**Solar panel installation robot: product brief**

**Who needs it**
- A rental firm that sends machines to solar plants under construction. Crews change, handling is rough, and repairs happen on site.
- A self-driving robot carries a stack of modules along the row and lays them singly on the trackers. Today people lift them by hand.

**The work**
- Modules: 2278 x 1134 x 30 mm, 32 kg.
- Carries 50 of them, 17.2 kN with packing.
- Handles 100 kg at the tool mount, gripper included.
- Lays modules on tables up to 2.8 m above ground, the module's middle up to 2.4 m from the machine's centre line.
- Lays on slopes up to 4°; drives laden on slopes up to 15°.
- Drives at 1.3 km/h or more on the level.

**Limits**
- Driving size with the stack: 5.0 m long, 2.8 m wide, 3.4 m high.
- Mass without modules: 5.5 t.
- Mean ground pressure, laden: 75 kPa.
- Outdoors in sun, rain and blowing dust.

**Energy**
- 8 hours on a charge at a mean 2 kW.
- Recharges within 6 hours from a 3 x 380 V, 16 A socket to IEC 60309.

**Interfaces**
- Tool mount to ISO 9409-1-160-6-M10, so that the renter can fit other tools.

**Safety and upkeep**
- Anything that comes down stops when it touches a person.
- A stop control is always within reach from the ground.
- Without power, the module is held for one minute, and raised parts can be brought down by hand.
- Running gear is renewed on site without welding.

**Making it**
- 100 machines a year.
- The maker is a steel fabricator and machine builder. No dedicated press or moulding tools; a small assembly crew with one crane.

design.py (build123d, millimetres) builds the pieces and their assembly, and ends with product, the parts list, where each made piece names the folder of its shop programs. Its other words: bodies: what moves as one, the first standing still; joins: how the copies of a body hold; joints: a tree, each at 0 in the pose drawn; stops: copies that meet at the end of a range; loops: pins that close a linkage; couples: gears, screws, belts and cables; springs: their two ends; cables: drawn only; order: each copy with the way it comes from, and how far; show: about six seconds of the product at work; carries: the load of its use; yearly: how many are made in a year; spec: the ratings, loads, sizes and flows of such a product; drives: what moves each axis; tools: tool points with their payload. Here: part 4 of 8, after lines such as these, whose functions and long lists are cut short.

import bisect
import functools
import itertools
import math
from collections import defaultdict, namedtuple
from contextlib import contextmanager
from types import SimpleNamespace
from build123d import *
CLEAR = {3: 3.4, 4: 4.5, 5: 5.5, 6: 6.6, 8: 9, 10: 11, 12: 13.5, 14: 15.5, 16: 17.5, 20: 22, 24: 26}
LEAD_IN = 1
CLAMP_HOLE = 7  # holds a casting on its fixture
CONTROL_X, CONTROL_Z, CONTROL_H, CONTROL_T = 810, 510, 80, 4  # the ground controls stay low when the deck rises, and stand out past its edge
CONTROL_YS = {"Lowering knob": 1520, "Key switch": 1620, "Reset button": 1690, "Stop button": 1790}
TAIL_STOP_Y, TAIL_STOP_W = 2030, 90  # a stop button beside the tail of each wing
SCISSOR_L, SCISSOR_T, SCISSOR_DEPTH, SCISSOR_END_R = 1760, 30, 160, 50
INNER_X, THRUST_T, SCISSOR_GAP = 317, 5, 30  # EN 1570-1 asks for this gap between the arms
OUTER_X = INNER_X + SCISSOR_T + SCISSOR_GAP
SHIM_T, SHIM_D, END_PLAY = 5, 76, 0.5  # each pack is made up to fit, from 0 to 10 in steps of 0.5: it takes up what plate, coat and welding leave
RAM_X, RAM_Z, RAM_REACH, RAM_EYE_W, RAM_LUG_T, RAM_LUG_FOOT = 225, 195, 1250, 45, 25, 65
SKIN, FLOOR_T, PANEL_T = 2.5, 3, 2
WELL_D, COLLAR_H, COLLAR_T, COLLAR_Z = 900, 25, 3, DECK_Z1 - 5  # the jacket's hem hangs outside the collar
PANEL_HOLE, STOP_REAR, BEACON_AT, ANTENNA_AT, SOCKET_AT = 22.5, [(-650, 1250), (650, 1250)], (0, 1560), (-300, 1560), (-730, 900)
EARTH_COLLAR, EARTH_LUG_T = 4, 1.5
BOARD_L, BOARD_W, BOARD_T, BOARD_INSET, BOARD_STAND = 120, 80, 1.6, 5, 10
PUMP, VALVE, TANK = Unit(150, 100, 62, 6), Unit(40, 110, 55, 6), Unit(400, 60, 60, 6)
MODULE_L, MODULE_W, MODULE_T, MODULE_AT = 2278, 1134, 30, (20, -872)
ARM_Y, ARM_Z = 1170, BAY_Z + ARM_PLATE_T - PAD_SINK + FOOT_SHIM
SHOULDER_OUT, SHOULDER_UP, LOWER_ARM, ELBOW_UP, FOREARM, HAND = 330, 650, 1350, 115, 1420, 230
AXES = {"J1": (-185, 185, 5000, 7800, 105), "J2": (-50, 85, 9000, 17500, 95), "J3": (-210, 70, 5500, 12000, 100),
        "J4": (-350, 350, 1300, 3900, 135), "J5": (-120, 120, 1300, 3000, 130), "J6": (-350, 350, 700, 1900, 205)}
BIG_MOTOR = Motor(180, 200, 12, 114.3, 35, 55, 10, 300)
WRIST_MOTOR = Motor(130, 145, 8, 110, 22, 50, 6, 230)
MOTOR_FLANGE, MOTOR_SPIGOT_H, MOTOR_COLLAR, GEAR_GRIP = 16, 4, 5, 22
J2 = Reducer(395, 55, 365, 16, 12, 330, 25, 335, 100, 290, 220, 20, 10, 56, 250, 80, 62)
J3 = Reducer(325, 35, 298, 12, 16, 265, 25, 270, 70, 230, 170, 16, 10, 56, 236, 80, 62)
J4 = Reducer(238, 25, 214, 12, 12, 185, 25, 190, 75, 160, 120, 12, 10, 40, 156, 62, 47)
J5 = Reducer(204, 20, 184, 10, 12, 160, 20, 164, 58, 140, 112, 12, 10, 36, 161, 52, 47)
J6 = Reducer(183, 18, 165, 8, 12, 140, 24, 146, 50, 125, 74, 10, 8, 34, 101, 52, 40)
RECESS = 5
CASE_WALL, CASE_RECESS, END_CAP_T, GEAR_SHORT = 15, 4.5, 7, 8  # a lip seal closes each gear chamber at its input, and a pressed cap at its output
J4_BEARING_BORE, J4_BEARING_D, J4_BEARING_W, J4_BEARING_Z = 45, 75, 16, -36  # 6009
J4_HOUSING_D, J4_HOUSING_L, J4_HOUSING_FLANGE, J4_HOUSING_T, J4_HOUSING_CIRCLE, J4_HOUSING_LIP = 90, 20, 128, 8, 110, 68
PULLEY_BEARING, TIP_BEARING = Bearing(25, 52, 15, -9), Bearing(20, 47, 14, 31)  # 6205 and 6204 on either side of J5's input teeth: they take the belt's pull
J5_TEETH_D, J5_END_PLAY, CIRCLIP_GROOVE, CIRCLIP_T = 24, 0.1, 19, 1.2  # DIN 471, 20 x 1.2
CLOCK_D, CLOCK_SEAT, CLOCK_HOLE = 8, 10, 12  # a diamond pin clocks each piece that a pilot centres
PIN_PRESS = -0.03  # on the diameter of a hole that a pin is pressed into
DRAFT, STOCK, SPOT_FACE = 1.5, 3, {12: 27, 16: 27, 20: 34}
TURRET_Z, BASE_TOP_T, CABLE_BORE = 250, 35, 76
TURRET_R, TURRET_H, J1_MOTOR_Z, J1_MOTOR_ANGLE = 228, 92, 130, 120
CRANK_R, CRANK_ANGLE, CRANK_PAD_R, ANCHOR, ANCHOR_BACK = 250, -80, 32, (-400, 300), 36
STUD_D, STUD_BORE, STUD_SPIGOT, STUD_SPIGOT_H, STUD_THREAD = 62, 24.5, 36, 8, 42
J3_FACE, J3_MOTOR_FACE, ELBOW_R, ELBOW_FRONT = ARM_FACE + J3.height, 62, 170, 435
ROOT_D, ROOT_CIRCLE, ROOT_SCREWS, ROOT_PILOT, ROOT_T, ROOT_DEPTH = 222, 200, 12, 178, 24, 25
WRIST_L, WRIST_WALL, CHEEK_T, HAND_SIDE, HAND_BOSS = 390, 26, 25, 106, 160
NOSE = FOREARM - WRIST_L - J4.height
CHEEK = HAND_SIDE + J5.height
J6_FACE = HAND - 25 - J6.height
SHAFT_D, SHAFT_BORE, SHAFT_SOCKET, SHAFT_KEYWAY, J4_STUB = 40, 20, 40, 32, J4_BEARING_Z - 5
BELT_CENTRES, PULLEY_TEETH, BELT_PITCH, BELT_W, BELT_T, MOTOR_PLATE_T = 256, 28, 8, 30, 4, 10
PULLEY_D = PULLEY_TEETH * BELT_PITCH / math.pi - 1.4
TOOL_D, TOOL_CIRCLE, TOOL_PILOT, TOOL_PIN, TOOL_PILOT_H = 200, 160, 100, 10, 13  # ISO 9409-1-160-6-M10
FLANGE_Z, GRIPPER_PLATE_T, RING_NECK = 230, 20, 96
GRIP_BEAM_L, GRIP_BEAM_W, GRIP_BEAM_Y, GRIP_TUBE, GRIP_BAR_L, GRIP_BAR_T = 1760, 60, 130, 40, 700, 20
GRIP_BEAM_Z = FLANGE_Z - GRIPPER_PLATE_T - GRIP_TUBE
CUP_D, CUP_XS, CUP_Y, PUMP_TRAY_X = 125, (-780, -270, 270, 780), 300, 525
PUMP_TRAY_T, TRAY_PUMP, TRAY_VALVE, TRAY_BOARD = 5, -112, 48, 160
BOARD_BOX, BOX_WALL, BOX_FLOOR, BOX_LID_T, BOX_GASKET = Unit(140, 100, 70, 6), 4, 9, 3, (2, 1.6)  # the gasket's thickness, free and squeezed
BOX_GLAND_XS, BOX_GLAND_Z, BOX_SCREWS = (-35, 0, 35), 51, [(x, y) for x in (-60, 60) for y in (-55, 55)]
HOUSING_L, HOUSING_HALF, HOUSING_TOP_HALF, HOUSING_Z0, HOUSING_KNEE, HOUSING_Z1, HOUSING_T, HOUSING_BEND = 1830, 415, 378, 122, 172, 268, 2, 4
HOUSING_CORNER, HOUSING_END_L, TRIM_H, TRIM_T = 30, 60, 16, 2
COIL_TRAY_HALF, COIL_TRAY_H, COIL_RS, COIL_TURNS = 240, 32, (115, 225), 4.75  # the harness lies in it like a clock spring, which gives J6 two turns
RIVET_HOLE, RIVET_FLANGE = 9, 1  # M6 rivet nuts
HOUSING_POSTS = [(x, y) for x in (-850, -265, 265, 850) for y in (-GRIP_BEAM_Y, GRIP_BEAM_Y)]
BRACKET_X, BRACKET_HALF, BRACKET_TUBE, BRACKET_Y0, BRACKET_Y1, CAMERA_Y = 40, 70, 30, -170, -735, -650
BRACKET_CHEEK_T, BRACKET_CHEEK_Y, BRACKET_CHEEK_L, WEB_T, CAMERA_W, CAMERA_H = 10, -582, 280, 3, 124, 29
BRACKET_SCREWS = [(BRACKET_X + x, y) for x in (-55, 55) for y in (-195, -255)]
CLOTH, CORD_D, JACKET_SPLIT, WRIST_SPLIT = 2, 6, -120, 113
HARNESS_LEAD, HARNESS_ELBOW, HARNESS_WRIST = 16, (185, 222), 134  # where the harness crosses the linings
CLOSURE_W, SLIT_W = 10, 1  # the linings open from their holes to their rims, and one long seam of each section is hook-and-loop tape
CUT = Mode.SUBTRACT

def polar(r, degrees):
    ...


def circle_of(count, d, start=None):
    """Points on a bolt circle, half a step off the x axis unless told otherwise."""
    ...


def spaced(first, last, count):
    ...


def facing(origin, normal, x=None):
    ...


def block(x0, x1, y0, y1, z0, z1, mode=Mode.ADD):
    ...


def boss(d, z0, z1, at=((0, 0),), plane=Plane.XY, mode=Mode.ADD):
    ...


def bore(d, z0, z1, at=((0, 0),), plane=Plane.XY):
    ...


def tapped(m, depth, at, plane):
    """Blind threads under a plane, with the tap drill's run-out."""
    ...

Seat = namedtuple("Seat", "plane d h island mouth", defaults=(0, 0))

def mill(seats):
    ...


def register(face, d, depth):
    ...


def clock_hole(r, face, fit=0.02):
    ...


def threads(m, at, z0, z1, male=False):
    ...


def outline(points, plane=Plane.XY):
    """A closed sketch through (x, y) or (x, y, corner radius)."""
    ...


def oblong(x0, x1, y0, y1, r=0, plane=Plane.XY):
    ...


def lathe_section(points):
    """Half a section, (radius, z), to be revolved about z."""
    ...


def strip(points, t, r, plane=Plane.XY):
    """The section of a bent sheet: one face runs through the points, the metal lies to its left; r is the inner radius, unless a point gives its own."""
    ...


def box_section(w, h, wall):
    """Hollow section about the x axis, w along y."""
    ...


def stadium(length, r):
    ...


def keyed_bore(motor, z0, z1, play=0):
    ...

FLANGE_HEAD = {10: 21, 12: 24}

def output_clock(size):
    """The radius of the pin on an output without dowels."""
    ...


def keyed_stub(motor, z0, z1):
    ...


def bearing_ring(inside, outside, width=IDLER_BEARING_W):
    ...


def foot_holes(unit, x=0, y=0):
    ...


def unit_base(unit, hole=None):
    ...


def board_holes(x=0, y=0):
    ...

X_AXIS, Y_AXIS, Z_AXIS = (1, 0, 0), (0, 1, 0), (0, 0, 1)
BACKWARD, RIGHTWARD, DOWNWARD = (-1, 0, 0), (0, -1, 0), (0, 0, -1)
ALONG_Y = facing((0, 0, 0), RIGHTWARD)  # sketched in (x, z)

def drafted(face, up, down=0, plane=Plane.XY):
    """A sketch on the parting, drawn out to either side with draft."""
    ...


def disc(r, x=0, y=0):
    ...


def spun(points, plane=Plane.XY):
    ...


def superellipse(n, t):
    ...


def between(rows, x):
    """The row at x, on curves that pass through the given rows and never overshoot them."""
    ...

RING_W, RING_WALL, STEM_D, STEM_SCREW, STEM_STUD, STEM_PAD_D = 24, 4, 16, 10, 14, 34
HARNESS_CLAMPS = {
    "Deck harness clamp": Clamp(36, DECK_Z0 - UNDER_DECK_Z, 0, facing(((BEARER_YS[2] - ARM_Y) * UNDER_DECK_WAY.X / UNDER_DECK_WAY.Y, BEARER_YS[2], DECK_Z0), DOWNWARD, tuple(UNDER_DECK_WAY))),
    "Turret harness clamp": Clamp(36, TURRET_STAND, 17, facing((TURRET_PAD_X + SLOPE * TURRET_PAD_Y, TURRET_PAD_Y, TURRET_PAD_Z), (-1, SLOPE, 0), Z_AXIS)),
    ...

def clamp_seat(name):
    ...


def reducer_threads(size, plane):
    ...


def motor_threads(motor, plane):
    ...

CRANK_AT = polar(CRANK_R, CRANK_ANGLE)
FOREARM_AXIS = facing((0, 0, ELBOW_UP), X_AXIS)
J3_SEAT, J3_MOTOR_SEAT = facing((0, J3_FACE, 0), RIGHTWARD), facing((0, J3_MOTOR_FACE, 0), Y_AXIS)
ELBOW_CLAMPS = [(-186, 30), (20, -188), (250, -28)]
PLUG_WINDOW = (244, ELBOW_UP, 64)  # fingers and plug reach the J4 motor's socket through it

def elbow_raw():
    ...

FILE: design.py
def elbow_core():
    r = ROOT_PILOT / 2 - 2
    with BuildPart() as core:
        add(spun([(0, -110), (53, -110), (54, -J3_MOTOR_FACE - STOCK), (54, -42), (ELBOW_R - 34, -42, 10), (ELBOW_R - 34, 26, 6), (J3.pilot / 2 - STOCK, 26), (J3.pilot / 2 - STOCK, STOCK - J3_FACE), (J3.pilot / 2 - 5, 105), (0, 105)], ALONG_Y))
        extrude(outline([(-90, 20), (150, -50, 20), (240, 50), (240, 183), (-55, 183, 30)], ALONG_Y.offset(-38)), 58)
        add(spun([(0, 180), (46, 180), (r, 212, 16), (r, ELBOW_FRONT + 90), (0, ELBOW_FRONT + 90)], FOREARM_AXIS))
    return core.part


ROOT_SEAT = FOREARM_AXIS.offset(ELBOW_FRONT)
ELBOW_SEATS = [Seat(J3_SEAT, 2 * ELBOW_R + 2, 4), register(J3_SEAT, J3.pilot, J3.pilot_h), Seat(J3_MOTOR_SEAT, 250, 4), register(J3_MOTOR_SEAT, BIG_MOTOR.spigot, 6),
               Seat(ROOT_SEAT, ROOT_D + 4, 7), register(ROOT_SEAT, ROOT_PILOT, ROOT_DEPTH),
               Seat(facing((PLUG_WINDOW[0], 74, PLUG_WINDOW[1]), Y_AXIS), PLUG_WINDOW[2], 32)]


def make_elbow_housing():
    with BuildPart() as housing:
        add(elbow_raw())
        add(elbow_core(), mode=CUT)
        mill(ELBOW_SEATS)
        reducer_threads(J3, J3_SEAT)
        bore(BIG_MOTOR.screw, -20, 0, circle_of(4, BIG_MOTOR.circle), J3_MOTOR_SEAT)
        tapped(10, 20, circle_of(ROOT_SCREWS, ROOT_CIRCLE), ROOT_SEAT)
        bore(CLAMP_HOLE, -14, 14, ELBOW_CLAMPS, ALONG_Y)
        clock_hole(ROOT_CIRCLE / 2, ROOT_SEAT, PIN_PRESS)
        clamp_seat("Elbow harness clamp")
    return housing.part


# Forearm: z along it from its root

FOREARM_L = NOSE - ELBOW_FRONT


def forearm_raw():
    r, nose, end = ROOT_D / 2, J4.flange / 2, FOREARM_L + STOCK + 3
    back, pad = -RECESS - STOCK - 3, HARNESS_CLAMPS["Forearm hose clamp"].seat.origin
    skin = [(0, back), (r + STOCK, back), (r + STOCK, ROOT_T + 2), (88, ROOT_T + 6, 4), (80, 90, 60), (68, end - 170, 200), (nose, end - 48, 20), (nose, end), (0, end)]
    with BuildPart() as raw:
        add(spun(skin) & drafted(oblong(-150, 150, back, end), 130, 130, ALONG_Y))
        add(drafted(disc(STEM_PAD_D / 2, 0, pad.Z), 0, pad.Y, ALONG_Y))
    return raw.part


def forearm_core():
    r = J4.pilot / 2 - STOCK
    return spun([(0, -70), (52, -70), (52, ROOT_T - 2), (70, ROOT_T - 2, 8), (68, 90, 60), (56, FOREARM_L - 164, 200), (r, FOREARM_L - 60, 20), (r, FOREARM_L + 70), (0, FOREARM_L + 70)])


J4_SEAT, J4_MOTOR_SEAT = Plane.XY.offset(FOREARM_L), facing((0, 0, -RECESS), DOWNWARD)
FOREARM_SEATS = [Seat(J4_MOTOR_SEAT, ROOT_D + 10, 7), Seat(J4_MOTOR_SEAT.offset(-RECESS), ROOT_D + 10, RECESS, ROOT_PILOT - 0.24, RECESS), Seat(J4_MOTOR_SEAT.offset(-RECESS - ROOT_T - 4), ROOT_D + 24.6, ROOT_T + 4, ROOT_D),
                 register(J4_MOTOR_SEAT, WRIST_MOTOR.spigot, 6),
                 Seat(J4_SEAT, J4.flange + 4, 7), register(J4_SEAT, J4.pilot, J4.pilot_h)]
ROOT_BACK = Seat(Plane.XY.offset(ROOT_T), ROOT_D + 4, 8, ROOT_CIRCLE - FLANGE_HEAD[10] - 1)


def make_forearm():
    with BuildPart() as forearm:
        add(forearm_raw())
        add(forearm_core(), mode=CUT)
        mill([*FOREARM_SEATS, ROOT_BACK])
        bore(CLEAR[10], 0, ROOT_T, circle_of(ROOT_SCREWS, ROOT_CIRCLE))
        clock_hole(ROOT_CIRCLE / 2, under())
        motor_threads(WRIST_MOTOR, J4_MOTOR_SEAT)
        reducer_threads(J4, J4_SEAT)
        clamp_seat("Forearm hose clamp")
    return forearm.part


SHAFT_Z0 = WRIST_MOTOR.shaft_l - RECESS - SHAFT_KEYWAY + 2
SHAFT_L = FOREARM_L + J4_STUB - SHAFT_Z0 - 0.5
SHAFT_SCREW_Z = SHAFT_L - 15


def make_j4_shaft():
    with BuildPart() as shaft:
        boss(SHAFT_D, 0, SHAFT_L)
        bore(SHAFT_BORE, 0, SHAFT_L)
        bore(WRIST_MOTOR.shaft + 0.05, 0, SHAFT_SOCKET)  # E8, greased: the motor's shaft slides in it
        bore(WRIST_MOTOR.shaft, SHAFT_L - SHAFT_SOCKET, SHAFT_L)
        keyed_bore(WRIST_MOTOR, 0, SHAFT_KEYWAY)
        keyed_bore(WRIST_MOTOR, SHAFT_L - SHAFT_KEYWAY, SHAFT_L)
        bore(6, -SHAFT_D / 2, 0, [(0, SHAFT_SCREW_Z)], Plane.YZ)
    return shaft.part


def make_j4_reducer_input():
    """Teeth and the seal's land, the bearing's seat and collar, and a stub for the shaft."""
    with BuildPart() as gear:
        boss(J4.input, J4_STUB, J4.height - GEAR_SHORT)
        chamfer(gear.edges().sort_by(Axis.Z)[-1], 2)
        boss(J4_BEARING_BORE, J4_STUB, J4_BEARING_Z + J4_BEARING_W)
        boss(J4_BEARING_BORE + 7, J4_STUB, J4_BEARING_Z)
        keyed_stub(WRIST_MOTOR, J4_STUB - 30, J4_STUB)
    return gear.part


def make_j4_bearing_housing():
    """On the back of the reducer, z = 0, which centres it. It shuts the bearing in between its lip and the reducer's wall."""
    r, seat, flange, tip, end = J4_HOUSING_D / 2 - 0.02, J4_BEARING_D / 2 + 0.015, J4_HOUSING_FLANGE / 2, CASE_RECESS - 0.5, -J4_HOUSING_L  # g6 and H7
    lip, floor = J4_HOUSING_LIP / 2, CASE_RECESS - J4_BEARING_W - 0.1
    with BuildPart() as housing:
        revolve(lathe_section([(seat + LEAD_IN, tip), (r - LEAD_IN, tip), (r, tip - LEAD_IN), (r, 0), (flange - 0.5, 0), (flange, -0.5), (flange, 0.5 - J4_HOUSING_T), (flange - 0.5, -J4_HOUSING_T),
                               (r, -J4_HOUSING_T), (r, end + 0.5), (r - 0.5, end), (lip + 0.5, end), (lip, end + 0.5), (lip, floor), (seat, floor), (seat, tip - LEAD_IN)]), Axis.Z)
        bore(CLEAR[6], -J4_HOUSING_T, 0, circle_of(4, J4_HOUSING_CIRCLE))
    return housing.part


def make_j4_bearing_outer():
    return bearing_ring(60.2, J4_BEARING_D, J4_BEARING_W)


def make_j4_bearing_inner():
    return bearing_ring(J4_BEARING_BORE, 60, J4_BEARING_W)


# Wrist housing: x along it from the J4 output, one cheek at +y

CHEEK_OUT, J5_MOTOR_X, CHEEK_R = CHEEK + CHEEK_T, WRIST_L - BELT_CENTRES, 106
PLATE_SCREWS, PLATE_THREAD = [(x, z) for x in (58, 210, 280) for z in (-84, 84)], 17
GUARD_SCREWS = [(x, z) for x in (228, 300) for z in (-58, 58)]


def wrist_raw():
    back, wall, tip = -RECESS - STOCK, WRIST_WALL + STOCK, WRIST_L + CHEEK_R
    lean = (tip - back) * math.tan(math.radians(1.1))
    with BuildPart() as raw:
        loft([outline([(-88 + d, -115 + d, 70), (CHEEK_OUT + STOCK, -115 + d), (CHEEK_OUT + STOCK, 115 - d), (-88 + d, 115 - d, 70)], Plane.YZ.offset(x)) for x, d in ((back, 0), (tip, lean))], ruled=True)
        extrude(outline([(wall, -120), (wall, -70, 30), (165, 40, 60), (205, CHEEK - 8, 20), (tip + 1, CHEEK - 2), (tip + 1, -120)]), 130, both=True, mode=CUT)
        loft([oblong(-130, CHEEK - 11.5 + d, -86 - d, 86 + d, 10, Plane.YZ.offset(x)) for x, d in ((wall, 0), (WRIST_WALL + 200, 4))], ruled=True, mode=CUT)
        extrude(outline([(WRIST_L - 20, -112), (tip, -100, 96), (tip, 100, 96), (WRIST_L - 20, 112), (WRIST_L - 20, 140), (tip + 20, 140), (tip + 20, -140), (WRIST_L - 20, -140)], ALONG_Y), -250, mode=CUT)
    return raw.part


WRIST_BACK, J5_SEAT, CHEEK_FACE = facing((-RECESS, 0, 0), BACKWARD), facing((WRIST_L, CHEEK, 0), RIGHTWARD), facing((0, CHEEK_OUT, 0), Y_AXIS)
WRIST_SEATS = [Seat(WRIST_BACK.shift_origin((-RECESS, 56, 0)), 380, 4), register(WRIST_BACK, J4.output, RECESS),
               Seat(J5_SEAT, J5.flange + 30, 8), register(J5_SEAT, J5.pilot, CHEEK_T + 1),
               Seat(CHEEK_FACE.shift_origin((243, CHEEK_OUT, 0)), 560, 4), Seat(CHEEK_FACE.shift_origin((J5_MOTOR_X, CHEEK_OUT, 0)).offset(-40), 176, 40)]


def make_wrist_housing():
    with BuildPart() as housing:
        add(wrist_raw())
        mill(WRIST_SEATS)
        bore(CLEAR[J4.out_screw], 0, WRIST_WALL, circle_of(J4.out_screws, J4.out_circle), Plane.YZ)
        bore(SPOT_FACE[J4.out_screw], WRIST_WALL, WRIST_WALL + 2 * STOCK, circle_of(J4.out_screws, J4.out_circle), Plane.YZ)
        clock_hole(output_clock(J4), WRIST_BACK.offset(-RECESS), PIN_PRESS)
        clock_hole(J5.circle / 2, J5_SEAT)
        bore(J5.screw, -CHEEK_T, 0, circle_of(J5.screws, J5.circle), J5_SEAT)
        tapped(8, PLATE_THREAD, [(x, -z) for x, z in PLATE_SCREWS], CHEEK_FACE)
        clamp_seat("Wrist hose clamp")
    return housing.part


def make_j5_motor_plate():
    with BuildPart() as plate:
        extrude(outline([(40, -100, 16), (WRIST_L + 90, -100, 88), (WRIST_L + 90, 100, 88), (40, 100, 16)]), MOTOR_PLATE_T)
        bore(WRIST_MOTOR.spigot + 0.3, 0, MOTOR_PLATE_T, [(J5_MOTOR_X, 0)])
        bore(J5.out_circle + 26, 0, MOTOR_PLATE_T, [(WRIST_L, 0)])
        bore(WRIST_MOTOR.screw, 0, MOTOR_PLATE_T, [(J5_MOTOR_X + x, y) for x, y in circle_of(4, WRIST_MOTOR.circle)])
        bore(5, 0, MOTOR_PLATE_T, GUARD_SCREWS)
        for x, y in PLATE_SCREWS:  # the slots set the belt's tension
            extrude(Pos(x - 3, y) * stadium(6, CLEAR[8] / 2), MOTOR_PLATE_T, mode=CUT)
    return plate.part


PULLEY_Z, PULLEY_W = WRIST_MOTOR.shaft_l - 36, 36


CIRCLIP_Z = TIP_BEARING.z + TIP_BEARING.width


def make_j5_reducer_input():
    """The pulley's stub, the seal's land, a bearing's seat, the teeth and the other seat; a circlip holds it in."""
    end = -CHEEK_T - WRIST_MOTOR.shaft_l
    with BuildPart() as gear:
        boss(J5.input, -CHEEK_T - MOTOR_COLLAR, PULLEY_BEARING.z)
        for d, top in ((PULLEY_BEARING.bore, PULLEY_BEARING.z + PULLEY_BEARING.width), (J5_TEETH_D, TIP_BEARING.z), (TIP_BEARING.bore, J5.height - GEAR_SHORT)):
            boss(d, PULLEY_BEARING.z, top)
            chamfer(gear.edges().sort_by(Axis.Z)[-1], 0.4)
        revolve(oblong(CIRCLIP_GROOVE / 2, TIP_BEARING.bore, CIRCLIP_Z, CIRCLIP_Z + CIRCLIP_T + 0.1, plane=Plane.XZ), Axis.Z, mode=CUT)
        keyed_stub(WRIST_MOTOR, end, -CHEEK_T - MOTOR_COLLAR)
        bore(8, end, end + 22)
    return gear.part


def make_bearing_outer(bearing):
    return bearing_ring((bearing.bore + bearing.d) / 2 + 0.2, bearing.d, bearing.width)


def make_bearing_inner(bearing):
    return bearing_ring(bearing.bore, (bearing.bore + bearing.d) / 2, bearing.width)


def make_circlip():
    """DIN 471."""
    eyes = [(CIRCLIP_GROOVE / 2 + 1.7, y) for y in (-3, 3)]
    with BuildPart() as clip:
        boss(CIRCLIP_GROOVE + 4, 0, CIRCLIP_T, [(-0.6, 0)])
        boss(4, 0, CIRCLIP_T, eyes)
        bore(CIRCLIP_GROOVE, 0, CIRCLIP_T)
        bore(2, 0, CIRCLIP_T, eyes)
        block(0, CIRCLIP_GROOVE, -1.2, 1.2, 0, CIRCLIP_T, CUT)
    return clip.part


def make_belt_pulley():
    with BuildPart() as pulley:
        boss(PULLEY_D, 0, PULLEY_W)
        bore(5, 2, PULLEY_W - 2, circle_of(PULLEY_TEETH, PULLEY_D - 2))
        boss(PULLEY_D + 8, 0, 2)
        boss(PULLEY_D + 8, PULLEY_W - 2, PULLEY_W)
        boss(44, MOTOR_COLLAR - PULLEY_Z, 0)
        keyed_bore(WRIST_MOTOR, -PULLEY_Z, PULLEY_W)
    return pulley.part


def make_pulley_washer():
    with BuildPart() as washer:
        boss(36, 0, 3)
        bore(CLEAR[8], 0, 3)
    return washer.part


def make_toothed_belt():
    with BuildPart() as belt:
        extrude(stadium(BELT_CENTRES, PULLEY_D / 2 + BELT_T), BELT_W)
        extrude(stadium(BELT_CENTRES, PULLEY_D / 2), BELT_W, mode=CUT)
    return belt.part


def make_belt_guard():
    with BuildPart() as guard:
        extrude(strip([(-70, 0), (-46, 0), (-46, 52), (46, 52), (46, 0), (70, 0)], 2, 2, Plane.YZ.offset(J5_MOTOR_X - 42)), BELT_CENTRES + 84)
        bore(CLEAR[5], 0, 2, GUARD_SCREWS)
    return guard.part


# Hand, about the wrist's centre: x along J6

J6_SEAT, HAND_FACE, HAND_THREAD = facing((J6_FACE, 0, 0), X_AXIS), facing((0, HAND_SIDE + RECESS, 0), Y_AXIS), 26


def hand_raw():
    with BuildPart() as raw:
        add(spun([(0, 100), (95, 100), (95, 180), (0, 180)], Plane.YZ) & drafted(oblong(J6_FACE - 32, J6_FACE + STOCK + 2.5, -120, 120), 100, 100))
        add(spun([(0, -130), (HAND_BOSS / 2, -130), (HAND_BOSS / 2, -50), (0, -50)], ALONG_Y) & drafted(oblong(-100, 100, 72, HAND_SIDE + RECESS + STOCK + 2), 90, 90))
        add(drafted(outline([(20, 71), (J6_FACE - 8, 71), (J6_FACE - 8, 101, 14), (20, 101)]), 58, 58))
    return raw.part


def hand_core():
    return spun([(0, J6_FACE - 70), (J6.pilot / 2 - STOCK, J6_FACE - 70), (J6.pilot / 2 - STOCK, J6_FACE + 50), (0, J6_FACE + 50)], Plane.YZ)


HAND_SEATS = [Seat(J6_SEAT, 194, 6), register(J6_SEAT, J6.pilot, 33), Seat(HAND_FACE, 164, 6), register(HAND_FACE, J5.output, RECESS)]


def make_hand():
    with BuildPart() as hand:
        add(hand_raw())
        add(hand_core(), mode=CUT)
        mill(HAND_SEATS)
        reducer_threads(J6, J6_SEAT)
        tapped(J5.out_screw, HAND_THREAD, circle_of(J5.out_screws, J5.out_circle), HAND_FACE.offset(-RECESS))
        clock_hole(output_clock(J5), HAND_FACE.offset(-RECESS))
    return hand.part


TOOL_T = HAND - J6_FACE - J6.height
TOOL_SCREWS, TOOL_PIN_AT = circle_of(6, TOOL_CIRCLE), (TOOL_CIRCLE / 2, 0)


def make_tool_flange():
    """ISO 9409-1-160-6-M10."""
    r, pilot, floor = TOOL_D / 2, TOOL_PILOT / 2, TOOL_T - TOOL_PILOT_H
    with BuildPart() as flange:
        revolve(lathe_section([(20, 0), (J6.output / 2, 0), (J6.output / 2, LEAD_IN - RECESS), (J6.output / 2 + LEAD_IN, -RECESS), (r - LEAD_IN, -RECESS), (r, LEAD_IN - RECESS), (r, TOOL_T - LEAD_IN), (r - LEAD_IN, TOOL_T),
                               (pilot + LEAD_IN, TOOL_T), (pilot, TOOL_T - LEAD_IN), (pilot, floor), (20, floor)]), Axis.Z)
        bore(CLEAR[J6.out_screw], 0, floor, circle_of(J6.out_screws, J6.out_circle))
        bore(CLOCK_D + PIN_PRESS, 0, floor, [(output_clock(J6), 0)])
        bore(10, -RECESS, TOOL_T, TOOL_SCREWS)
        bore(TOOL_PIN + 0.02, -RECESS, TOOL_T, [TOOL_PIN_AT])
    return flange.part


# ---------------------------------------------------------------- gripper


def make_centring_ring():
    r, neck, top = TOOL_PILOT / 2 - 0.03, RING_NECK / 2 - 0.03, TOOL_PILOT_H - 0.2
    with BuildPart() as ring:
        revolve(lathe_section([(45.5, -10), (neck - 0.5, -10), (neck, -9.5), (neck, 0), (r, 0), (r, top - LEAD_IN), (r - LEAD_IN, top), (45.5, top)]), Axis.Z)
    return ring.part


def make_gripper_plate():
    with BuildPart() as plate:
        extrude(outline([(-165, 150, 20), (-165, -150, 20), (BRACKET_X - 85, -275, 20), (BRACKET_X + 85, -275, 20), (165, -150, 20), (165, 150, 20)]), GRIPPER_PLATE_T)
        bore(RING_NECK + 0.2, 0, GRIPPER_PLATE_T)
        bore(CLEAR[10], 0, GRIPPER_PLATE_T, TOOL_SCREWS)
        bore(TOOL_PIN - 0.02, 0, GRIPPER_PLATE_T, [TOOL_PIN_AT])
        bore(8, 0, GRIPPER_PLATE_T, BRACKET_SCREWS)
    return plate.part


def make_gripper_beam():
    with BuildPart() as beam:
        extrude(box_section(GRIP_BEAM_W, GRIP_TUBE, 4), GRIP_BEAM_L / 2, both=True)
        bore(RIVET_HOLE, GRIP_TUBE / 2 - 4, GRIP_TUBE / 2, [(x, 0) for x, y in HOUSING_POSTS if y > 0])
        bore(RIVET_HOLE, -GRIP_TUBE / 2, 4 - GRIP_TUBE / 2, foot_holes(TANK))
    return beam.part


def make_gripper_cross_bar():
    with BuildPart() as bar:
        Box(GRIP_BAR_L, GRIP_TUBE, GRIP_BAR_T)
        bore(CLEAR[16], -GRIP_BAR_T / 2, GRIP_BAR_T / 2, [(-CUP_Y, 0), (CUP_Y, 0)])
    return bar.part


CUP_H = GRIP_BEAM_Z - GRIP_BAR_T - MODULE_T


def make_suction_cup():
    """The lip on the glass is z = 0; the stem ends in M16, and takes the hose. Its spring travel is not drawn"""
    with BuildPart() as cup:
        revolve(lathe_section([(CUP_D / 2, 0), (CUP_D / 2, 3), (44, 14), (52, 20), (44, 26), (22, 32), (22, 44), (14, 44), (14, CUP_H - 10), (18, CUP_H - 10), (18, CUP_H), (8, CUP_H),
                               (8, CUP_H + GRIP_BAR_T + 24), (3, CUP_H + GRIP_BAR_T + 24), (3, 24), (36, 20), (38, 12), (CUP_D / 2 - 6, 0)]), Axis.Z)
    return cup.part


TRAY_FEET = foot_holes(PUMP, TRAY_PUMP) + foot_holes(VALVE, TRAY_VALVE)
BOX_AT, BOX_FEET = Pos(TRAY_BOARD, 0, RIVET_FLANGE) * Rot(0, 0, 90), [(TRAY_BOARD + y, x) for x, y in foot_holes(BOARD_BOX)]


def make_pump_tray():
    with BuildPart() as tray:
        extrude(oblong(-220, 220, -GRIP_BEAM_Y - 10, GRIP_BEAM_Y + 10, 10), PUMP_TRAY_T)
        bore(RIVET_HOLE, 0, PUMP_TRAY_T, TRAY_FEET + BOX_FEET)
    return tray.part


def box_rim(inset=0, z=0):
    half, wide = BOARD_BOX.length / 2 - inset, BOARD_BOX.width / 2 - inset
    return oblong(-half, half, -wide, wide, 8 - inset, Plane.XY.offset(z))


def make_board_box():
    """Its glands look toward -y. The lid's screws stand outside the gasket, on ears that set its squeeze"""
    top = BOARD_BOX.height + BOX_GASKET[1]
    with BuildPart() as box:
        unit_base(BOARD_BOX)
        extrude(box_rim(), BOARD_BOX.height)
        boss(13, top - 14, BOARD_BOX.height, BOX_SCREWS)
        boss(9, BOARD_BOX.height, top, BOX_SCREWS)
        extrude(box_rim(BOX_WALL, BOX_FLOOR), BOARD_BOX.height, mode=CUT)
        bore(4, top - 10, top, BOX_SCREWS)
        bore(3, BOX_FLOOR - 7, BOX_FLOOR, board_holes())
        bore(PANEL_HOLE, 0, BOARD_BOX.width / 2, [(x, BOX_GLAND_Z) for x in BOX_GLAND_XS], Plane.XZ)
    return box.part


def make_board_box_gasket():
    with BuildPart() as gasket:
        extrude(box_rim(), BOX_GASKET[0])
        extrude(box_rim(BOX_WALL), BOX_GASKET[0], mode=CUT)
    return gasket.part


def make_board_box_lid():
    with BuildPart() as lid:
        extrude(box_rim(), BOX_LID_T)
        boss(13, 0, BOX_LID_T, BOX_SCREWS)
        bore(CLEAR[4], 0, BOX_LID_T, BOX_SCREWS)
    return lid.part


def make_vacuum_tank():
    with BuildPart() as tank:
        unit_base(TANK)
        extrude(oblong(-TANK.length / 2, TANK.length / 2, -TANK.width / 2, TANK.width / 2, 8), TANK.height)
    return tank.part


def make_coil_tray():
    half, side = COIL_TRAY_HALF, COIL_TRAY_HALF - 40
    with BuildPart() as tray:
        for plane in (Plane.XZ, Plane.YZ):
            extrude(strip([(-half, COIL_TRAY_H), (-half, 0), (half, 0), (half, COIL_TRAY_H)], HOUSING_T, HOUSING_BEND, plane), side, both=True)
        bore(TOOL_D + 4, 0, HOUSING_T)
    return tray.part


HOUSING_SECTION = [(HOUSING_HALF, HOUSING_Z0), (HOUSING_HALF, HOUSING_KNEE), (HOUSING_TOP_HALF, HOUSING_Z1)]
HOUSING_SECTION += [(-y, z) for y, z in HOUSING_SECTION[::-1]]
HOUSING_GAP = 2
HOUSING_LEAN = math.degrees(math.atan2(HOUSING_HALF - HOUSING_TOP_HALF, HOUSING_Z1 - HOUSING_KNEE))
HOUSING_JOINT = HOUSING_L / 2 - HOUSING_END_L


def housing_half(hand):
    """The halves part at the bracket, and slide off sideways with the gripper on the arm."""
    slope = Plane(origin=(0, -HOUSING_HALF, HOUSING_KNEE), x_dir=X_AXIS, z_dir=(0, *polar(1, 180 - HOUSING_LEAN)))
    roof, neck = Plane.XY.offset(HOUSING_Z1 - HOUSING_T), HOUSING_TOP_HALF - HOUSING_BEND - HOUSING_T
    seam_x, lid_x, end_x = BRACKET_X + hand * HOUSING_GAP / 2, hand * (HOUSING_JOINT + HOUSING_T), hand * HOUSING_L / 2
    with BuildPart() as housing:
        extrude(strip(HOUSING_SECTION, HOUSING_T, HOUSING_BEND, Plane.YZ.offset(seam_x)), HOUSING_JOINT - hand * seam_x, dir=(hand, 0, 0))
        block(seam_x, lid_x, -neck, neck, HOUSING_Z1 - HOUSING_T, HOUSING_Z1)
        extrude(outline([(lid_x, -HOUSING_TOP_HALF), *[(end_x, side * HOUSING_TOP_HALF, HOUSING_CORNER + HOUSING_T) for side in (-1, 1)], (lid_x, HOUSING_TOP_HALF)], roof), HOUSING_T)
        bore(TOOL_D + 56, HOUSING_Z1 - HOUSING_T, HOUSING_Z1)  # the harness enters beside the flange
        bore(CLEAR[6], HOUSING_Z1 - HOUSING_T, HOUSING_Z1, HOUSING_POSTS)
        extrude(oblong(BRACKET_X - BRACKET_HALF - BRACKET_CHEEK_T - 4, BRACKET_X + BRACKET_HALF + 4, 6, 48, 3, slope), -HOUSING_T, mode=CUT)
    return housing.part


def make_left_gripper_housing():
    return housing_half(1)


def make_right_gripper_housing():
    return housing_half(-1)


def housing_end(lean, z):
    """From the knee to the height z. It turns the housing's round corners; its seams are welded and ground flush."""
    corner, radius = [(HOUSING_L / 2, -2 * HOUSING_HALF), (HOUSING_L / 2, 0), (HOUSING_JOINT, 0)], HOUSING_CORNER + HOUSING_T
    rise, vee = radius * math.tan(math.radians(HOUSING_LEAN / 2)), math.copysign(0.4 * HOUSING_T, z - HOUSING_KNEE)
    mitred = [(0, z), (0, HOUSING_KNEE - rise), (HOUSING_HALF - radius, HOUSING_KNEE - rise), (HOUSING_HALF + radius, HOUSING_KNEE + rise + vee), (HOUSING_HALF + radius, z)]
    with BuildPart() as wrap:
        extrude(strip(corner, HOUSING_T, HOUSING_CORNER, Plane(Pos(0, HOUSING_HALF, HOUSING_KNEE) * Rot(lean, 0, 0))), HOUSING_HALF, both=True)
        extrude(outline(mitred, Plane.YZ), HOUSING_L, mode=Mode.INTERSECT)
        mirror(about=Plane.XZ)
    outside = [face for face in wrap.faces() if abs(face.normal_at().Z) < 0.5 and face.normal_at().dot(face.center()) > 0]
    with BuildPart() as end:
        add(Solid.thicken(Shell(outside), -HOUSING_T))  # its edges are cut square
    return end.part


def make_upper_housing_end():
    return housing_end(HOUSING_LEAN, HOUSING_Z1 - HOUSING_T)


def make_lower_housing_end():
    return housing_end(0, HOUSING_Z0)


def make_edge_trim(hand):
    """It is pushed on the lower rim of one half of the housing."""
    with BuildPart() as trim:
        for wall, mode in ((TRIM_T, Mode.ADD), (0, CUT)):
            x0, x1, y = BRACKET_X + hand * HOUSING_GAP / 2, hand * (HOUSING_L / 2 + wall), hand * (HOUSING_HALF + wall)
            extrude(strip([(x0, -y), (x1, -y), (x1, y), (x0, y)], HOUSING_T + 2 * wall, HOUSING_CORNER - wall, Plane.XY.offset(HOUSING_Z0 - wall)), TRIM_H, mode=mode)
    return trim.part


def make_bracket_rail():
    half = BRACKET_TUBE / 2
    with BuildPart() as rail:
        block(0, BRACKET_Y0 - BRACKET_Y1, -half, half, -half, half)
        bore(CLEAR[8], -half, half, [(BRACKET_Y0 - y, 0) for x, y in BRACKET_SCREWS if x > 0])
    return rail.part


def make_bracket_tube():
    with BuildPart() as tube:
        extrude(box_section(BRACKET_TUBE, BRACKET_TUBE, 2), 2 * (BRACKET_HALF - BRACKET_TUBE))
    return tube.part


def make_bracket_cheek():
    with BuildPart() as cheek:
        block(0, BRACKET_CHEEK_L, -BRACKET_CHEEK_T / 2, BRACKET_CHEEK_T / 2, -BRACKET_TUBE / 2, BRACKET_TUBE / 2)
    return cheek.part


CAMERA_SCREWS = [(-22, 0), (22, 0)]


def make_bracket_web():
    half = BRACKET_HALF - BRACKET_TUBE
    with BuildPart() as web:
        extrude(oblong(-half, half, -22, 300), WEB_T)
        extrude(oblong(-32, -4, 40, 90, 5), WEB_T, mode=CUT)
        extrude(oblong(-15, 15, 170, 260, 2), WEB_T, mode=CUT)
        bore(CLEAR[4], 0, WEB_T, CAMERA_SCREWS)
    return web.part


def make_depth_camera():
    with BuildPart() as camera:
        extrude(oblong(-CAMERA_W / 2, CAMERA_W / 2, -13, 13, 8), -CAMERA_H)
        bore(10, -CAMERA_H, 1 - CAMERA_H, [(-47.5, 0), (0, 0), (47.5, 0)])
        bore(4, -8, 0, CAMERA_SCREWS)
    return camera.part


# ---------------------------------------------------------------- dust jacket
# A panel lies along x on its seam plane z = 0. Rows: x; y of one seam, of the crown and of the other seam; height; fullness.

Panel = namedtuple("Panel", "rows count folds pleats mirrored", defaults=((), False))
CREASE, PLEAT, PLEAT_DEPTH = 80, 50, 9

SKIRT_BACK = Panel([(236, -468, 0, 468, 590, 2.4), (310, -510, 0, 505, 600, 2.1), (400, -550, 0, 535, 610, 2), (497, -520, 40, 570, 612, 2), (600, -484, 110, 582, 556, 2.1), (690, -330, 170, 572, 498, 2.3),
                    (760, -180, 210, 556, 420, 2.3), (850, 0, 260, 520, 262, 2.3), (950, 200, 340, 470, 136, 2.2), (1005, 320, 360, 400, 24, 2)], 26, 0.04, (690, 950))
SKIRT_FRONT = Panel([(236, -468, 0, 468, 356, 2), (284, -495, 0, 494, 369, 2), (312, -512, 0, 410, 377, 2), (334, -526, 0, 262, 380, 2), (360, -540, 0, 186, 384, 2), (400, -548, -10, 120, 382, 2), (481, -524, -30, 48, 350, 2),
                     (572, -470, -55, 8, 282, 2), (662, -350, -60, 0, 180, 2), (712, -215, -55, 4, 90, 2), (735, -120, -50, 8, 30, 2)], 16, 0.07, (572, 662), True)
ARM_SLEEVE = Panel([(-304, -56, -10, 56, 270, 2.6), (-280, -128, -50, 126, 335, 2.6), (-240, -190, -110, 186, 358, 2.4), (-190, -238, -160, 232, 360, 2.3), (-130, -274, -200, 256, 344, 2.3),
                    (-65, -296, -200, 262, 312, 2.4), (0, -300, -170, 256, 280, 2.5), (70, -290, -110, 248, 254, 2.6), (130, -264, -50, 240, 238, 2.7), (181, -224, 0, 232, 224, 2.8), (243, -166, 30, 222, 212, 3),
                    (359, -112, 55, 206, 196, 3.4), (430, -106, 55, 216, 198, 3.2), (580, -92, 60, 230, 194, 3.2), (640, -78, 65, 216, 186, 3.4), (700, -94, 55, 220, 192, 3.2), (780, -98, 50, 208, 192, 3.2),
                    (835, -180, 5, 204, 210, 2.6), (905, -296, -30, 222, 240, 2.4), (1010, -290, -30, 246, 242, 2.4), (1140, -372, -40, 276, 256, 2.3), (1290, -290, -10, 292, 226, 2.7), (1420, -166, -30, 292, 196, 4),
                    (1465, -124, -15, 286, 194, 5), (1502, -64, 10, 280, 190, 4.4), (1535, 20, 110, 266, 130, 2.4), (1575, 130, 170, 220, 24, 2)], 20, 0.12, (-190, 181), True)
ELBOW_HOOD = Panel([(-520, -200, -170, -140, 24, 2), (-470, -280, -190, -100, 130, 2), (-390, -350, -180, -30, 270, 2), (-270, -370, -120, 92, 420, 2.2), (-130, -340, -50, 186, 500, 2.6), (0, -310, -10, 230, 516, 2.7),
                    (100, -270, 0, 236, 500, 2.7), (200, -200, 40, 236, 400, 2.9), (312, -40, 112, 240, 300, 3.6)], 20, 0.07, (), True)
FOREARM_ROWS = [(-138, -115, 0, 115, 115, 2), (2, -115, 0, 115, 115, 2), (22, -115, 0, 115, 115, 2), (45, -116, 0, 124, 115, 2), (90, -108, 0, 148, 104, 2), (140, -104, 0, 170, 96, 2), (185, -104, 0, 120, 92, 2), (230, -104, 0, 84, 86, 2), (340, -108, 0, 78, 84, 2),
                (410, -116, 0, 100, 104, 2), (475, -126, 0, 126, 126, 2), (545, -126, 0, 126, 126, 2), (575, -104, 0, 104, 104, 2)]
FOREARM_RIGHT = Panel(FOREARM_ROWS, 16, 0)
FOREARM_LEFT = Panel([(*row[:4], row[4] + 34 * (row[0] < 150), 2) for row in FOREARM_ROWS], 16, 0, (), True)  # the harness runs in this half
CHEEK_HOOD = Panel([(-10, -124, 0, 124, 130, 6), (60, -124, 0, 124, 146, 4.5), (190, -124, 0, 124, 150, 4), (300, -156, 0, 156, 156, 3), (WRIST_L, -172, 0, 172, 158, 2.8), (470, -152, 0, 152, 146, 2.8), (530, -108, 0, 108, 100, 2.4),
                    (564, -30, 0, 30, 24, 2)], 14, 0.06)
WRIST_SLEEVE = Panel([(-10, -124, 0, 124, 222, 6), (60, -124, 0, 124, 220, 4.2), (130, -124, 0, 124, 220, 4.2), (204, -124, 0, 124, 218, 4)], 14, 0.02)
HAND_HOOD = Panel([(-176, -30, 0, 30, 24, 2), (-146, -100, 0, 100, 112, 2.2), (-90, -150, 0, 136, 196, 2.4), (0, -170, 0, 140, 228, 2.5), (90, -150, 0, 132, 224, 3), (150, -104, 0, 104, 214, 4)], 18, 0.16)


def panel_row(panel, x):
    _, y0, crown, y1, high, n = between(panel.rows, x)
    return (-y1, -crown, -y0, high, n) if panel.mirrored else (y0, crown, y1, high, n)

def panel_stations(panel):
    """Where the cloth is creased across, and how far each crease stands out."""
    rise = lambda x: max(abs(b - a) for a, b in zip(panel_row(panel, x)[:4], panel_row(panel, x + 5)[:4])) / 5
    stations = []
    for (first, *_), (last, *_) in zip(panel.rows, panel.rows[1:]):
        pleated = bool(panel.pleats) and panel.pleats[0] <= first < panel.pleats[1]
        run = sum(math.hypot(1, rise(x)) for x in spaced(first, last - 5, 4)) * (last - first) / 4
        count = 2 * max(round(run / PLEAT), 1) if pleated else max(min(round(run / CREASE), int((last - first) / 20)), 1)
        stations += [(first + (last - first) * k / count, PLEAT_DEPTH * pleated * (k % 2)) for k in range(count)]
    return stations + [(panel.rows[-1][0], 0)]


def panel_line(panel, x, ridge=0):
    """The cloth's outside across x, a point to each fold; the folds wander, and die out toward the seams."""
    y0, crown, y1, high, n = panel_row(panel, x)
    fine = [superellipse(n, t) for t in spaced(0, math.pi, 81)]
    fine = [Vector(a * (y1 - crown if a > 0 else crown - y0), b * high) for a, b in fine]
    run = [0, *itertools.accumulate((b - a).length for a, b in zip(fine, fine[1:]))]
    loose, points = panel.folds * min(1, (y1 - y0) / 560) ** 2, []
    for k in range(1, panel.count):
        s = run[-1] * (k + 2.5 * loose * math.sin(1.7 * k + x / 130) + 7 * loose * math.sin(math.pi * k / panel.count) * math.sin(x / 190)) / panel.count
        i = bisect.bisect(run, s) - 1
        p = fine[i] + (fine[i + 1] - fine[i]) * ((s - run[i]) / (run[i + 1] - run[i]))
        fold = k % 2 * (1 + math.sin(1.3 * k + x / (90 + 30 * (k % 3)))) / 2
        swell = 1 + (loose * fold + ridge / max(high, 200)) * min(1, 2 * p.Y / high)
        points.append(Vector(x, crown + p.X * swell, p.Y * swell))
    return [Vector(x, y1, 0), *points, Vector(x, y0, 0)]


def creased(rows):
    """The flats between rows of points, each patch split along its shorter diagonal."""
    flats = []
    for i, k in ((i, k) for i in range(len(rows) - 1) for k in range(len(rows[0]) - 1)):
        a, b, c, d = (i, k), (i, k + 1), (i + 1, k + 1), (i + 1, k)
        flats += [(a, b, c), (a, c, d)] if (rows[i][k] - rows[i + 1][k + 1]).length < (rows[i][k + 1] - rows[i + 1][k]).length else [(a, b, d), (b, c, d)]
    return flats


def panel_skins(panel):
    """The cloth's flats, and the points of its outside and its inside."""
    outside = [panel_line(panel, *station) for station in panel_stations(panel)]
    flats, normals = creased(outside), defaultdict(list)
    for flat in flats:
        a, b, c = (outside[i][k] for i, k in flat)
        for corner, (p, q, r) in zip(flat, ((a, b, c), (b, c, a), (c, a, b))):
            normals[corner].append((b - a).cross(c - a).normalized() * (q - p).get_angle(r - p))
    inside = [row[:] for row in outside]
    for (i, k), around in normals.items():
        mean = sum(around, Vector()) / sum(n.length for n in around)
        way = Vector(mean.X * (0 < i < len(outside) - 1), mean.Y, mean.Z * (0 < k < panel.count))
        inside[i][k] -= way * (CLOTH * mean.length**0.4 / way.dot(mean))  # the cloth thins a little in a crease
    return flats, outside, inside


def make_jacket_panel(panel):
    flats, outside, inside = panel_skins(panel)
    faces = [[skin[i][k] for i, k in flat] for skin in (outside, inside) for flat in flats]
    faces += [outside[end] + inside[end][::-1] for end in (0, -1)] + [[row[end] for row in outside + inside[::-1]] for end in (0, -1)]
    with BuildPart() as cloth:
        add(Solid(Shell([Face(Wire.make_polygon(points)) for points in faces])), clean=False)
    return cloth.part


def lining_outline(panel, first=None):
    """The flat side of a section, a little wider than its panel's seam."""
    xs = [x for x, _ in panel_stations(panel._replace(pleats=())) if first is None or x > first]
    rows = [(x, panel_row(panel, x)) for x in ([] if first is None else [first]) + xs]
    return outline([(x, row[0] - 3) for x, row in rows] + [(x, row[2] + 3) for x, row in rows[::-1]])


def arc_slot(at, r, first, last, width):
    with BuildSketch() as slot:
        with Locations(at):
            SlotArc(Edge.make_three_point_arc(*(polar(r, a) for a in (first, (first + last) / 2, last))), width)
    return slot.sketch


def cord_hole(d):
    return d + 2 * CORD_D - 1


def slit(at, angle, length=400, width=SLIT_W):
    extrude(Pos(*at) * Rot(0, 0, angle) * oblong(0, length, -width / 2, width / 2), CLOTH, mode=CUT)


Closure = namedtuple("Closure", "lining at angle start length")
CLOSURES = {"Skirt": Closure("Skirt", (SHOULDER_UP, SHOULDER_OUT), 90, 176, 70), "Shoulder": Closure("Arm", (0, 0), 180, 154, 150), "Arm top": Closure("Arm", (LOWER_ARM, 0), 0, 132, 45),
            "Elbow": Closure("Elbow", (0, 0), 30, 144, 132), "Hand": Closure("Hand", (0, 0), 0, 89, 60)}


def open_lining(name):
    for closure in CLOSURES.values():
        if closure.lining == name:
            slit(closure.at, closure.angle, width=CLOSURE_W)


def make_closure(name):
    closure = CLOSURES[name]
    with BuildPart() as tape:
        block(closure.start, closure.start + closure.length, -CLOSURE_W / 2, CLOSURE_W / 2, 0, CLOTH)
    return tape.part


def make_skirt_lining():
    at = (SHOULDER_UP, SHOULDER_OUT)
    with BuildPart() as lining:
        extrude(lining_outline(SKIRT_BACK, COLLAR_Z + COLLAR_H + 4 - ARM_Z), CLOTH)
        extrude(oblong(0, TURRET_Z + TURRET_H + 14, -TURRET_R + 20, TURRET_R - 20, 20), CLOTH, mode=CUT)
        bore(cord_hole(J2.body), 0, CLOTH, [at])
        extrude(arc_slot(at, CRANK_R, CRANK_ANGLE - 52, CRANK_ANGLE + 100, STUD_D + 14), CLOTH, mode=CUT)
        slit(at, CRANK_ANGLE, CRANK_R)
        open_lining("Skirt")
    return lining.part


def make_arm_lining():
    x, z = polar(*HARNESS_ELBOW)
    stud, harness = (CRANK_AT[0], -CRANK_AT[1]), [polar(CRANK_R, -CRANK_ANGLE - HARNESS_LEAD), (LOWER_ARM + z, -x)]
    with BuildPart() as lining:
        extrude(lining_outline(ARM_SLEEVE), CLOTH)
        bore(cord_hole(J2.output - 0.06), 0, CLOTH)
        bore(J3.output + 30, 0, CLOTH, [(LOWER_ARM, 0)])
        bore(STUD_D + 2, 0, CLOTH, [stud])
        bore(44, 0, CLOTH, harness)
        for at in (stud, *harness):
            slit(at, 90)
        open_lining("Arm")
    return lining.part


def make_elbow_lining():
    """The harness runs in its slot through the whole range of J3."""
    (r, angle), (low, high, *_) = HARNESS_ELBOW, AXES["J3"]
    with BuildPart() as lining:
        extrude(lining_outline(ELBOW_HOOD), CLOTH)
        bore(cord_hole(J3.body), 0, CLOTH)
        extrude(arc_slot((0, 0), r, 360 - angle - high, 360 - angle - low, 44), CLOTH, mode=CUT)
        slit((0, 0), 180, r)
        open_lining("Elbow")
    return lining.part


def make_cheek_lining():
    """The harness runs in its slot through the whole range of J5."""
    low, high, *_ = AXES["J5"]
    with BuildPart() as lining:
        extrude(lining_outline(CHEEK_HOOD, 284), CLOTH)
        bore(cord_hole(J5.body), 0, CLOTH, [(WRIST_L, 0)])
        extrude(arc_slot((WRIST_L, 0), HARNESS_WRIST, 175 + low, 185 + high, 26), CLOTH, mode=CUT)
        slit((WRIST_L, 0), 180)
    return lining.part


def make_hand_lining():
    with BuildPart() as lining:
        extrude(lining_outline(HAND_HOOD), CLOTH)
        bore(cord_hole(HAND_BOSS), 0, CLOTH)
        bore(26, 0, CLOTH, [(-HARNESS_WRIST, 0)])
        slit((-HARNESS_WRIST, 0), 180)
        open_lining("Hand")
    return lining.part


def make_draw_cord(d):
    with BuildPart() as cord:
        Torus((d + CORD_D) / 2 - 0.1, CORD_D / 2)
    return cord.part


def make_forearm_strap():
    with BuildPart() as strap:
        boss(ROOT_D + 2 * CLOTH, 0, 18)
        bore(ROOT_D, 0, 18)
    return strap.part


# ---------------------------------------------------------------- layout
# Every copy is placed once, in the order of assembly, on the body and in the frame that are current.

PLACES, BODIES, FASTENERS, EARTHS = defaultdict(list), defaultdict(list), {}, {}
ORDER, JOINS, JOINTS, STOPS, LOOPS, COUPLES, SPRINGS, DRIVES = [], [], [], [], [], [], [], []
now = SimpleNamespace(body="chassis", frame=Location(), steps=ORDER)
SIDES = ((1, "left"), (-1, "right"))
# Cap screws are 12.9, flange screws and hexagon bolts 10.9; all go in with medium thread lock.
CAP, HEX, BUTTON, GRUB = ("Cap screw", "ISO4762"), ("Hex bolt", "ISO4017"), ("Button screw", "ISO7380"), ("Set screw", "ISO4026")
FLANGED = ("Flange screw", "socket flange screw, 10.9,")
HOME = Location()


def located(place):
    return now.frame * (place.location if isinstance(place, Plane) else place)


def point(p, frame=None):
    return [round(c, 3) for c in ((frame or now.frame) * Pos(*p)).position]


def direction(way, frame=None):
    frame = frame or now.frame
    return [round(c, 6) for c in (frame * Pos(*way)).position - frame.position]


@contextmanager
def on(body=None, place=HOME):
    before = now.body, now.frame
    now.body, now.frame = body or now.body, located(place)
    yield
    now.body, now.frame = before


def copy(piece, place=HOME, body=None):
    PLACES[piece].append(located(place))
    name = f"{piece}-{len(PLACES[piece])}"
    BODIES[body or now.body].append(name)
    return name


def step(names, way=Z_AXIS, travel=300):
    """way is a direction, a list of moves, or the word for a piece that has no way in."""
    if isinstance(way, str):
        now.steps.append({"put": names, "in_place": way})
    elif isinstance(way, list):
        now.steps.append({"put": names, "path": [direction(move) for move in way]})
    else:
        now.steps.append({"put": names, "from": direction(way), "travel": travel})
    return names


@contextmanager
def group(name, way=Z_AXIS, travel=300):
    before, now.steps = now.steps, []
    yield
    before.append({"group": name, "steps": now.steps})
    now.steps = before
    step(["@" + name], way, travel)


def put(piece, place=HOME, way=Z_AXIS, travel=300, body=None, **joins):
    name = step([copy(piece, place, body)], way, travel)[0]
    JOINS.extend([name, other, kind] for kind, others in joins.items() for other in ([others] if isinstance(others, str) else others))
    return name


def put_many(piece, at, plane=Plane.XY, travel=40, way=Z_AXIS):
    with on(place=plane):
        return step([copy(piece, Pos(x, y)) for x, y in at], way, travel)


def screws(kind, m, length, at=((0, 0),), plane=Plane.XY, travel=None, way=Z_AXIS):
    """Their heads bear on the plane."""
    piece = f"{kind[0]} M{m}x{length}"
    FASTENERS[piece] = {"bought": f"{kind[1]} M{m}x{length}"}
    if kind == FLANGED:
        FASTENERS[piece].update(material="steel", finish="blackened steel", threads=threads(m, [(0, 0)], -length, 0, True))
    return put_many(piece, at, plane, travel or length + 2, way)


def under(z=0):
    return facing((0, 0, z), DOWNWARD)


def upright(hand, x, t, y=0, z=0):
    """For a plate that stands along the vehicle, from x to x + t on the side of hand."""
    return facing((x if hand > 0 else -x - t, y, z), X_AXIS)


def outward(hand, x, y, z, along=Y_AXIS):
    return facing((hand * x, y, z), (hand, 0, 0), along)


def joint(name, parent, child, kind="hinge", at=(0, 0, 0), axis=Z_AXIS, **words):
    JOINTS.append({"name": name, "type": kind, "on": parent, "moves": child, "at": point(at), "axis": direction(axis), **words})


def weld_nuts(m, at, sheet, face, t=SKIN):
    """Behind a sheet of thickness t."""
    with on(place=face):
        JOINS.extend([nut, sheet, "weld"] for nut in put_many(f"Weld nut M{m}", [(x, -y) for x, y in at], under(-t), 15))


def rivet_nuts(at, wall, face):
    JOINS.extend([nut, wall, "crimp"] for nut in put_many("Rivet nut", at, face, 20))


def earth(name, piece, face, way=Z_AXIS):
    EARTHS[name] = now.body, located(face) * Pos(0, 0, EARTH_COLLAR)
    with on(place=face):
        put("Earth stud", HOME, way, 40, weld=piece)
        put("Earth lug", Pos(0, 0, EARTH_COLLAR), way, 40)
        put("Nut M6", Pos(0, 0, EARTH_COLLAR + EARTH_LUG_T), way, 40)


def mount(piece, unit, x, y, z, length=10):
    name = put(piece, Pos(x, y, z))
    screws(CAP, unit.screw, length, foot_holes(unit, x, y), Plane.XY.offset(z + 4))
    return name


def fit_clamp(name, **joins):
    with on(place=HARNESS_CLAMPS[name].seat):
        put(name, travel=STEM_STUD + 6, **joins)


def fit_board(at):
    with on(place=at):
        put_many("Board spacer", board_holes())
        put("IO board", Pos(0, 0, BOARD_STAND))
        screws(CAP, 3, 6, board_holes(), Plane.XY.offset(BOARD_STAND + BOARD_T))


def motor_pair(name, rotor_body, socket=0):
    """The flange is z = 0; socket is the angle at which the lead leaves."""
    return step([copy(f"{name} motor stator", Rot(0, 0, socket)), copy(f"{name} motor rotor", body=rotor_body)], DOWNWARD)


def screw_motor(motor, length, travel=None):
    screws(CAP, motor.screw, length, circle_of(4, motor.circle), under(-MOTOR_FLANGE), travel)


def fit_geared_motor(name, motor, piece, rotor_body, length, socket, travel=220):
    """The input gear goes onto the motor, and both into the reducer."""
    with group(rotor_body, DOWNWARD, travel):
        pair = motor_pair(name, rotor_body, socket)
        with on(rotor_body):
            gear = put(piece)
            put("Bonded seal", Pos(0, 0, motor.shaft_l + GEAR_GRIP), travel=200)
            screws(CAP, 8, 40, plane=Plane.XY.offset(motor.shaft_l + GEAR_GRIP + 1), travel=200)
    screw_motor(motor, length, motor.length + 20)
    return pair, gear


def gear_down(name, parent, input_body, ratio, gear, output, axis=Z_AXIS):
    joint(input_body, parent, input_body, axis=axis)
    COUPLES.append({"follows": input_body, "drive": name, "ratio": -ratio, "between": [gear, output], "unit": True})


def drive(name, motor, rated, peak, speed):
    DRIVES.append({"joint": name, "by": motor, "rated": rated, "peak": peak, "speed": speed, "brake": True})


# Subframe and tracks

SIDE_ROOM = SHIM_T + END_PLAY
PIVOT_LUG_XS = (INNER_X - SIDE_ROOM - SCISSOR_T, INNER_X + SCISSOR_T + THRUST_T + SHIM_T)
DECK_LUG_XS = (OUTER_X - THRUST_T - SHIM_T - SCISSOR_T, OUTER_X + SCISSOR_T + SIDE_ROOM)
RAM_LUG_XS = (RAM_X - RAM_EYE_W / 2 - SIDE_ROOM - RAM_LUG_T, RAM_X + RAM_EYE_W / 2 + SIDE_ROOM)


def tail_stop(hand):
    return outward(hand, CONTROL_X, TAIL_STOP_Y, CONTROL_Z)


def ground_control(piece):
    return outward(-1, CONTROL_X, CONTROL_YS[piece], CONTROL_Z)
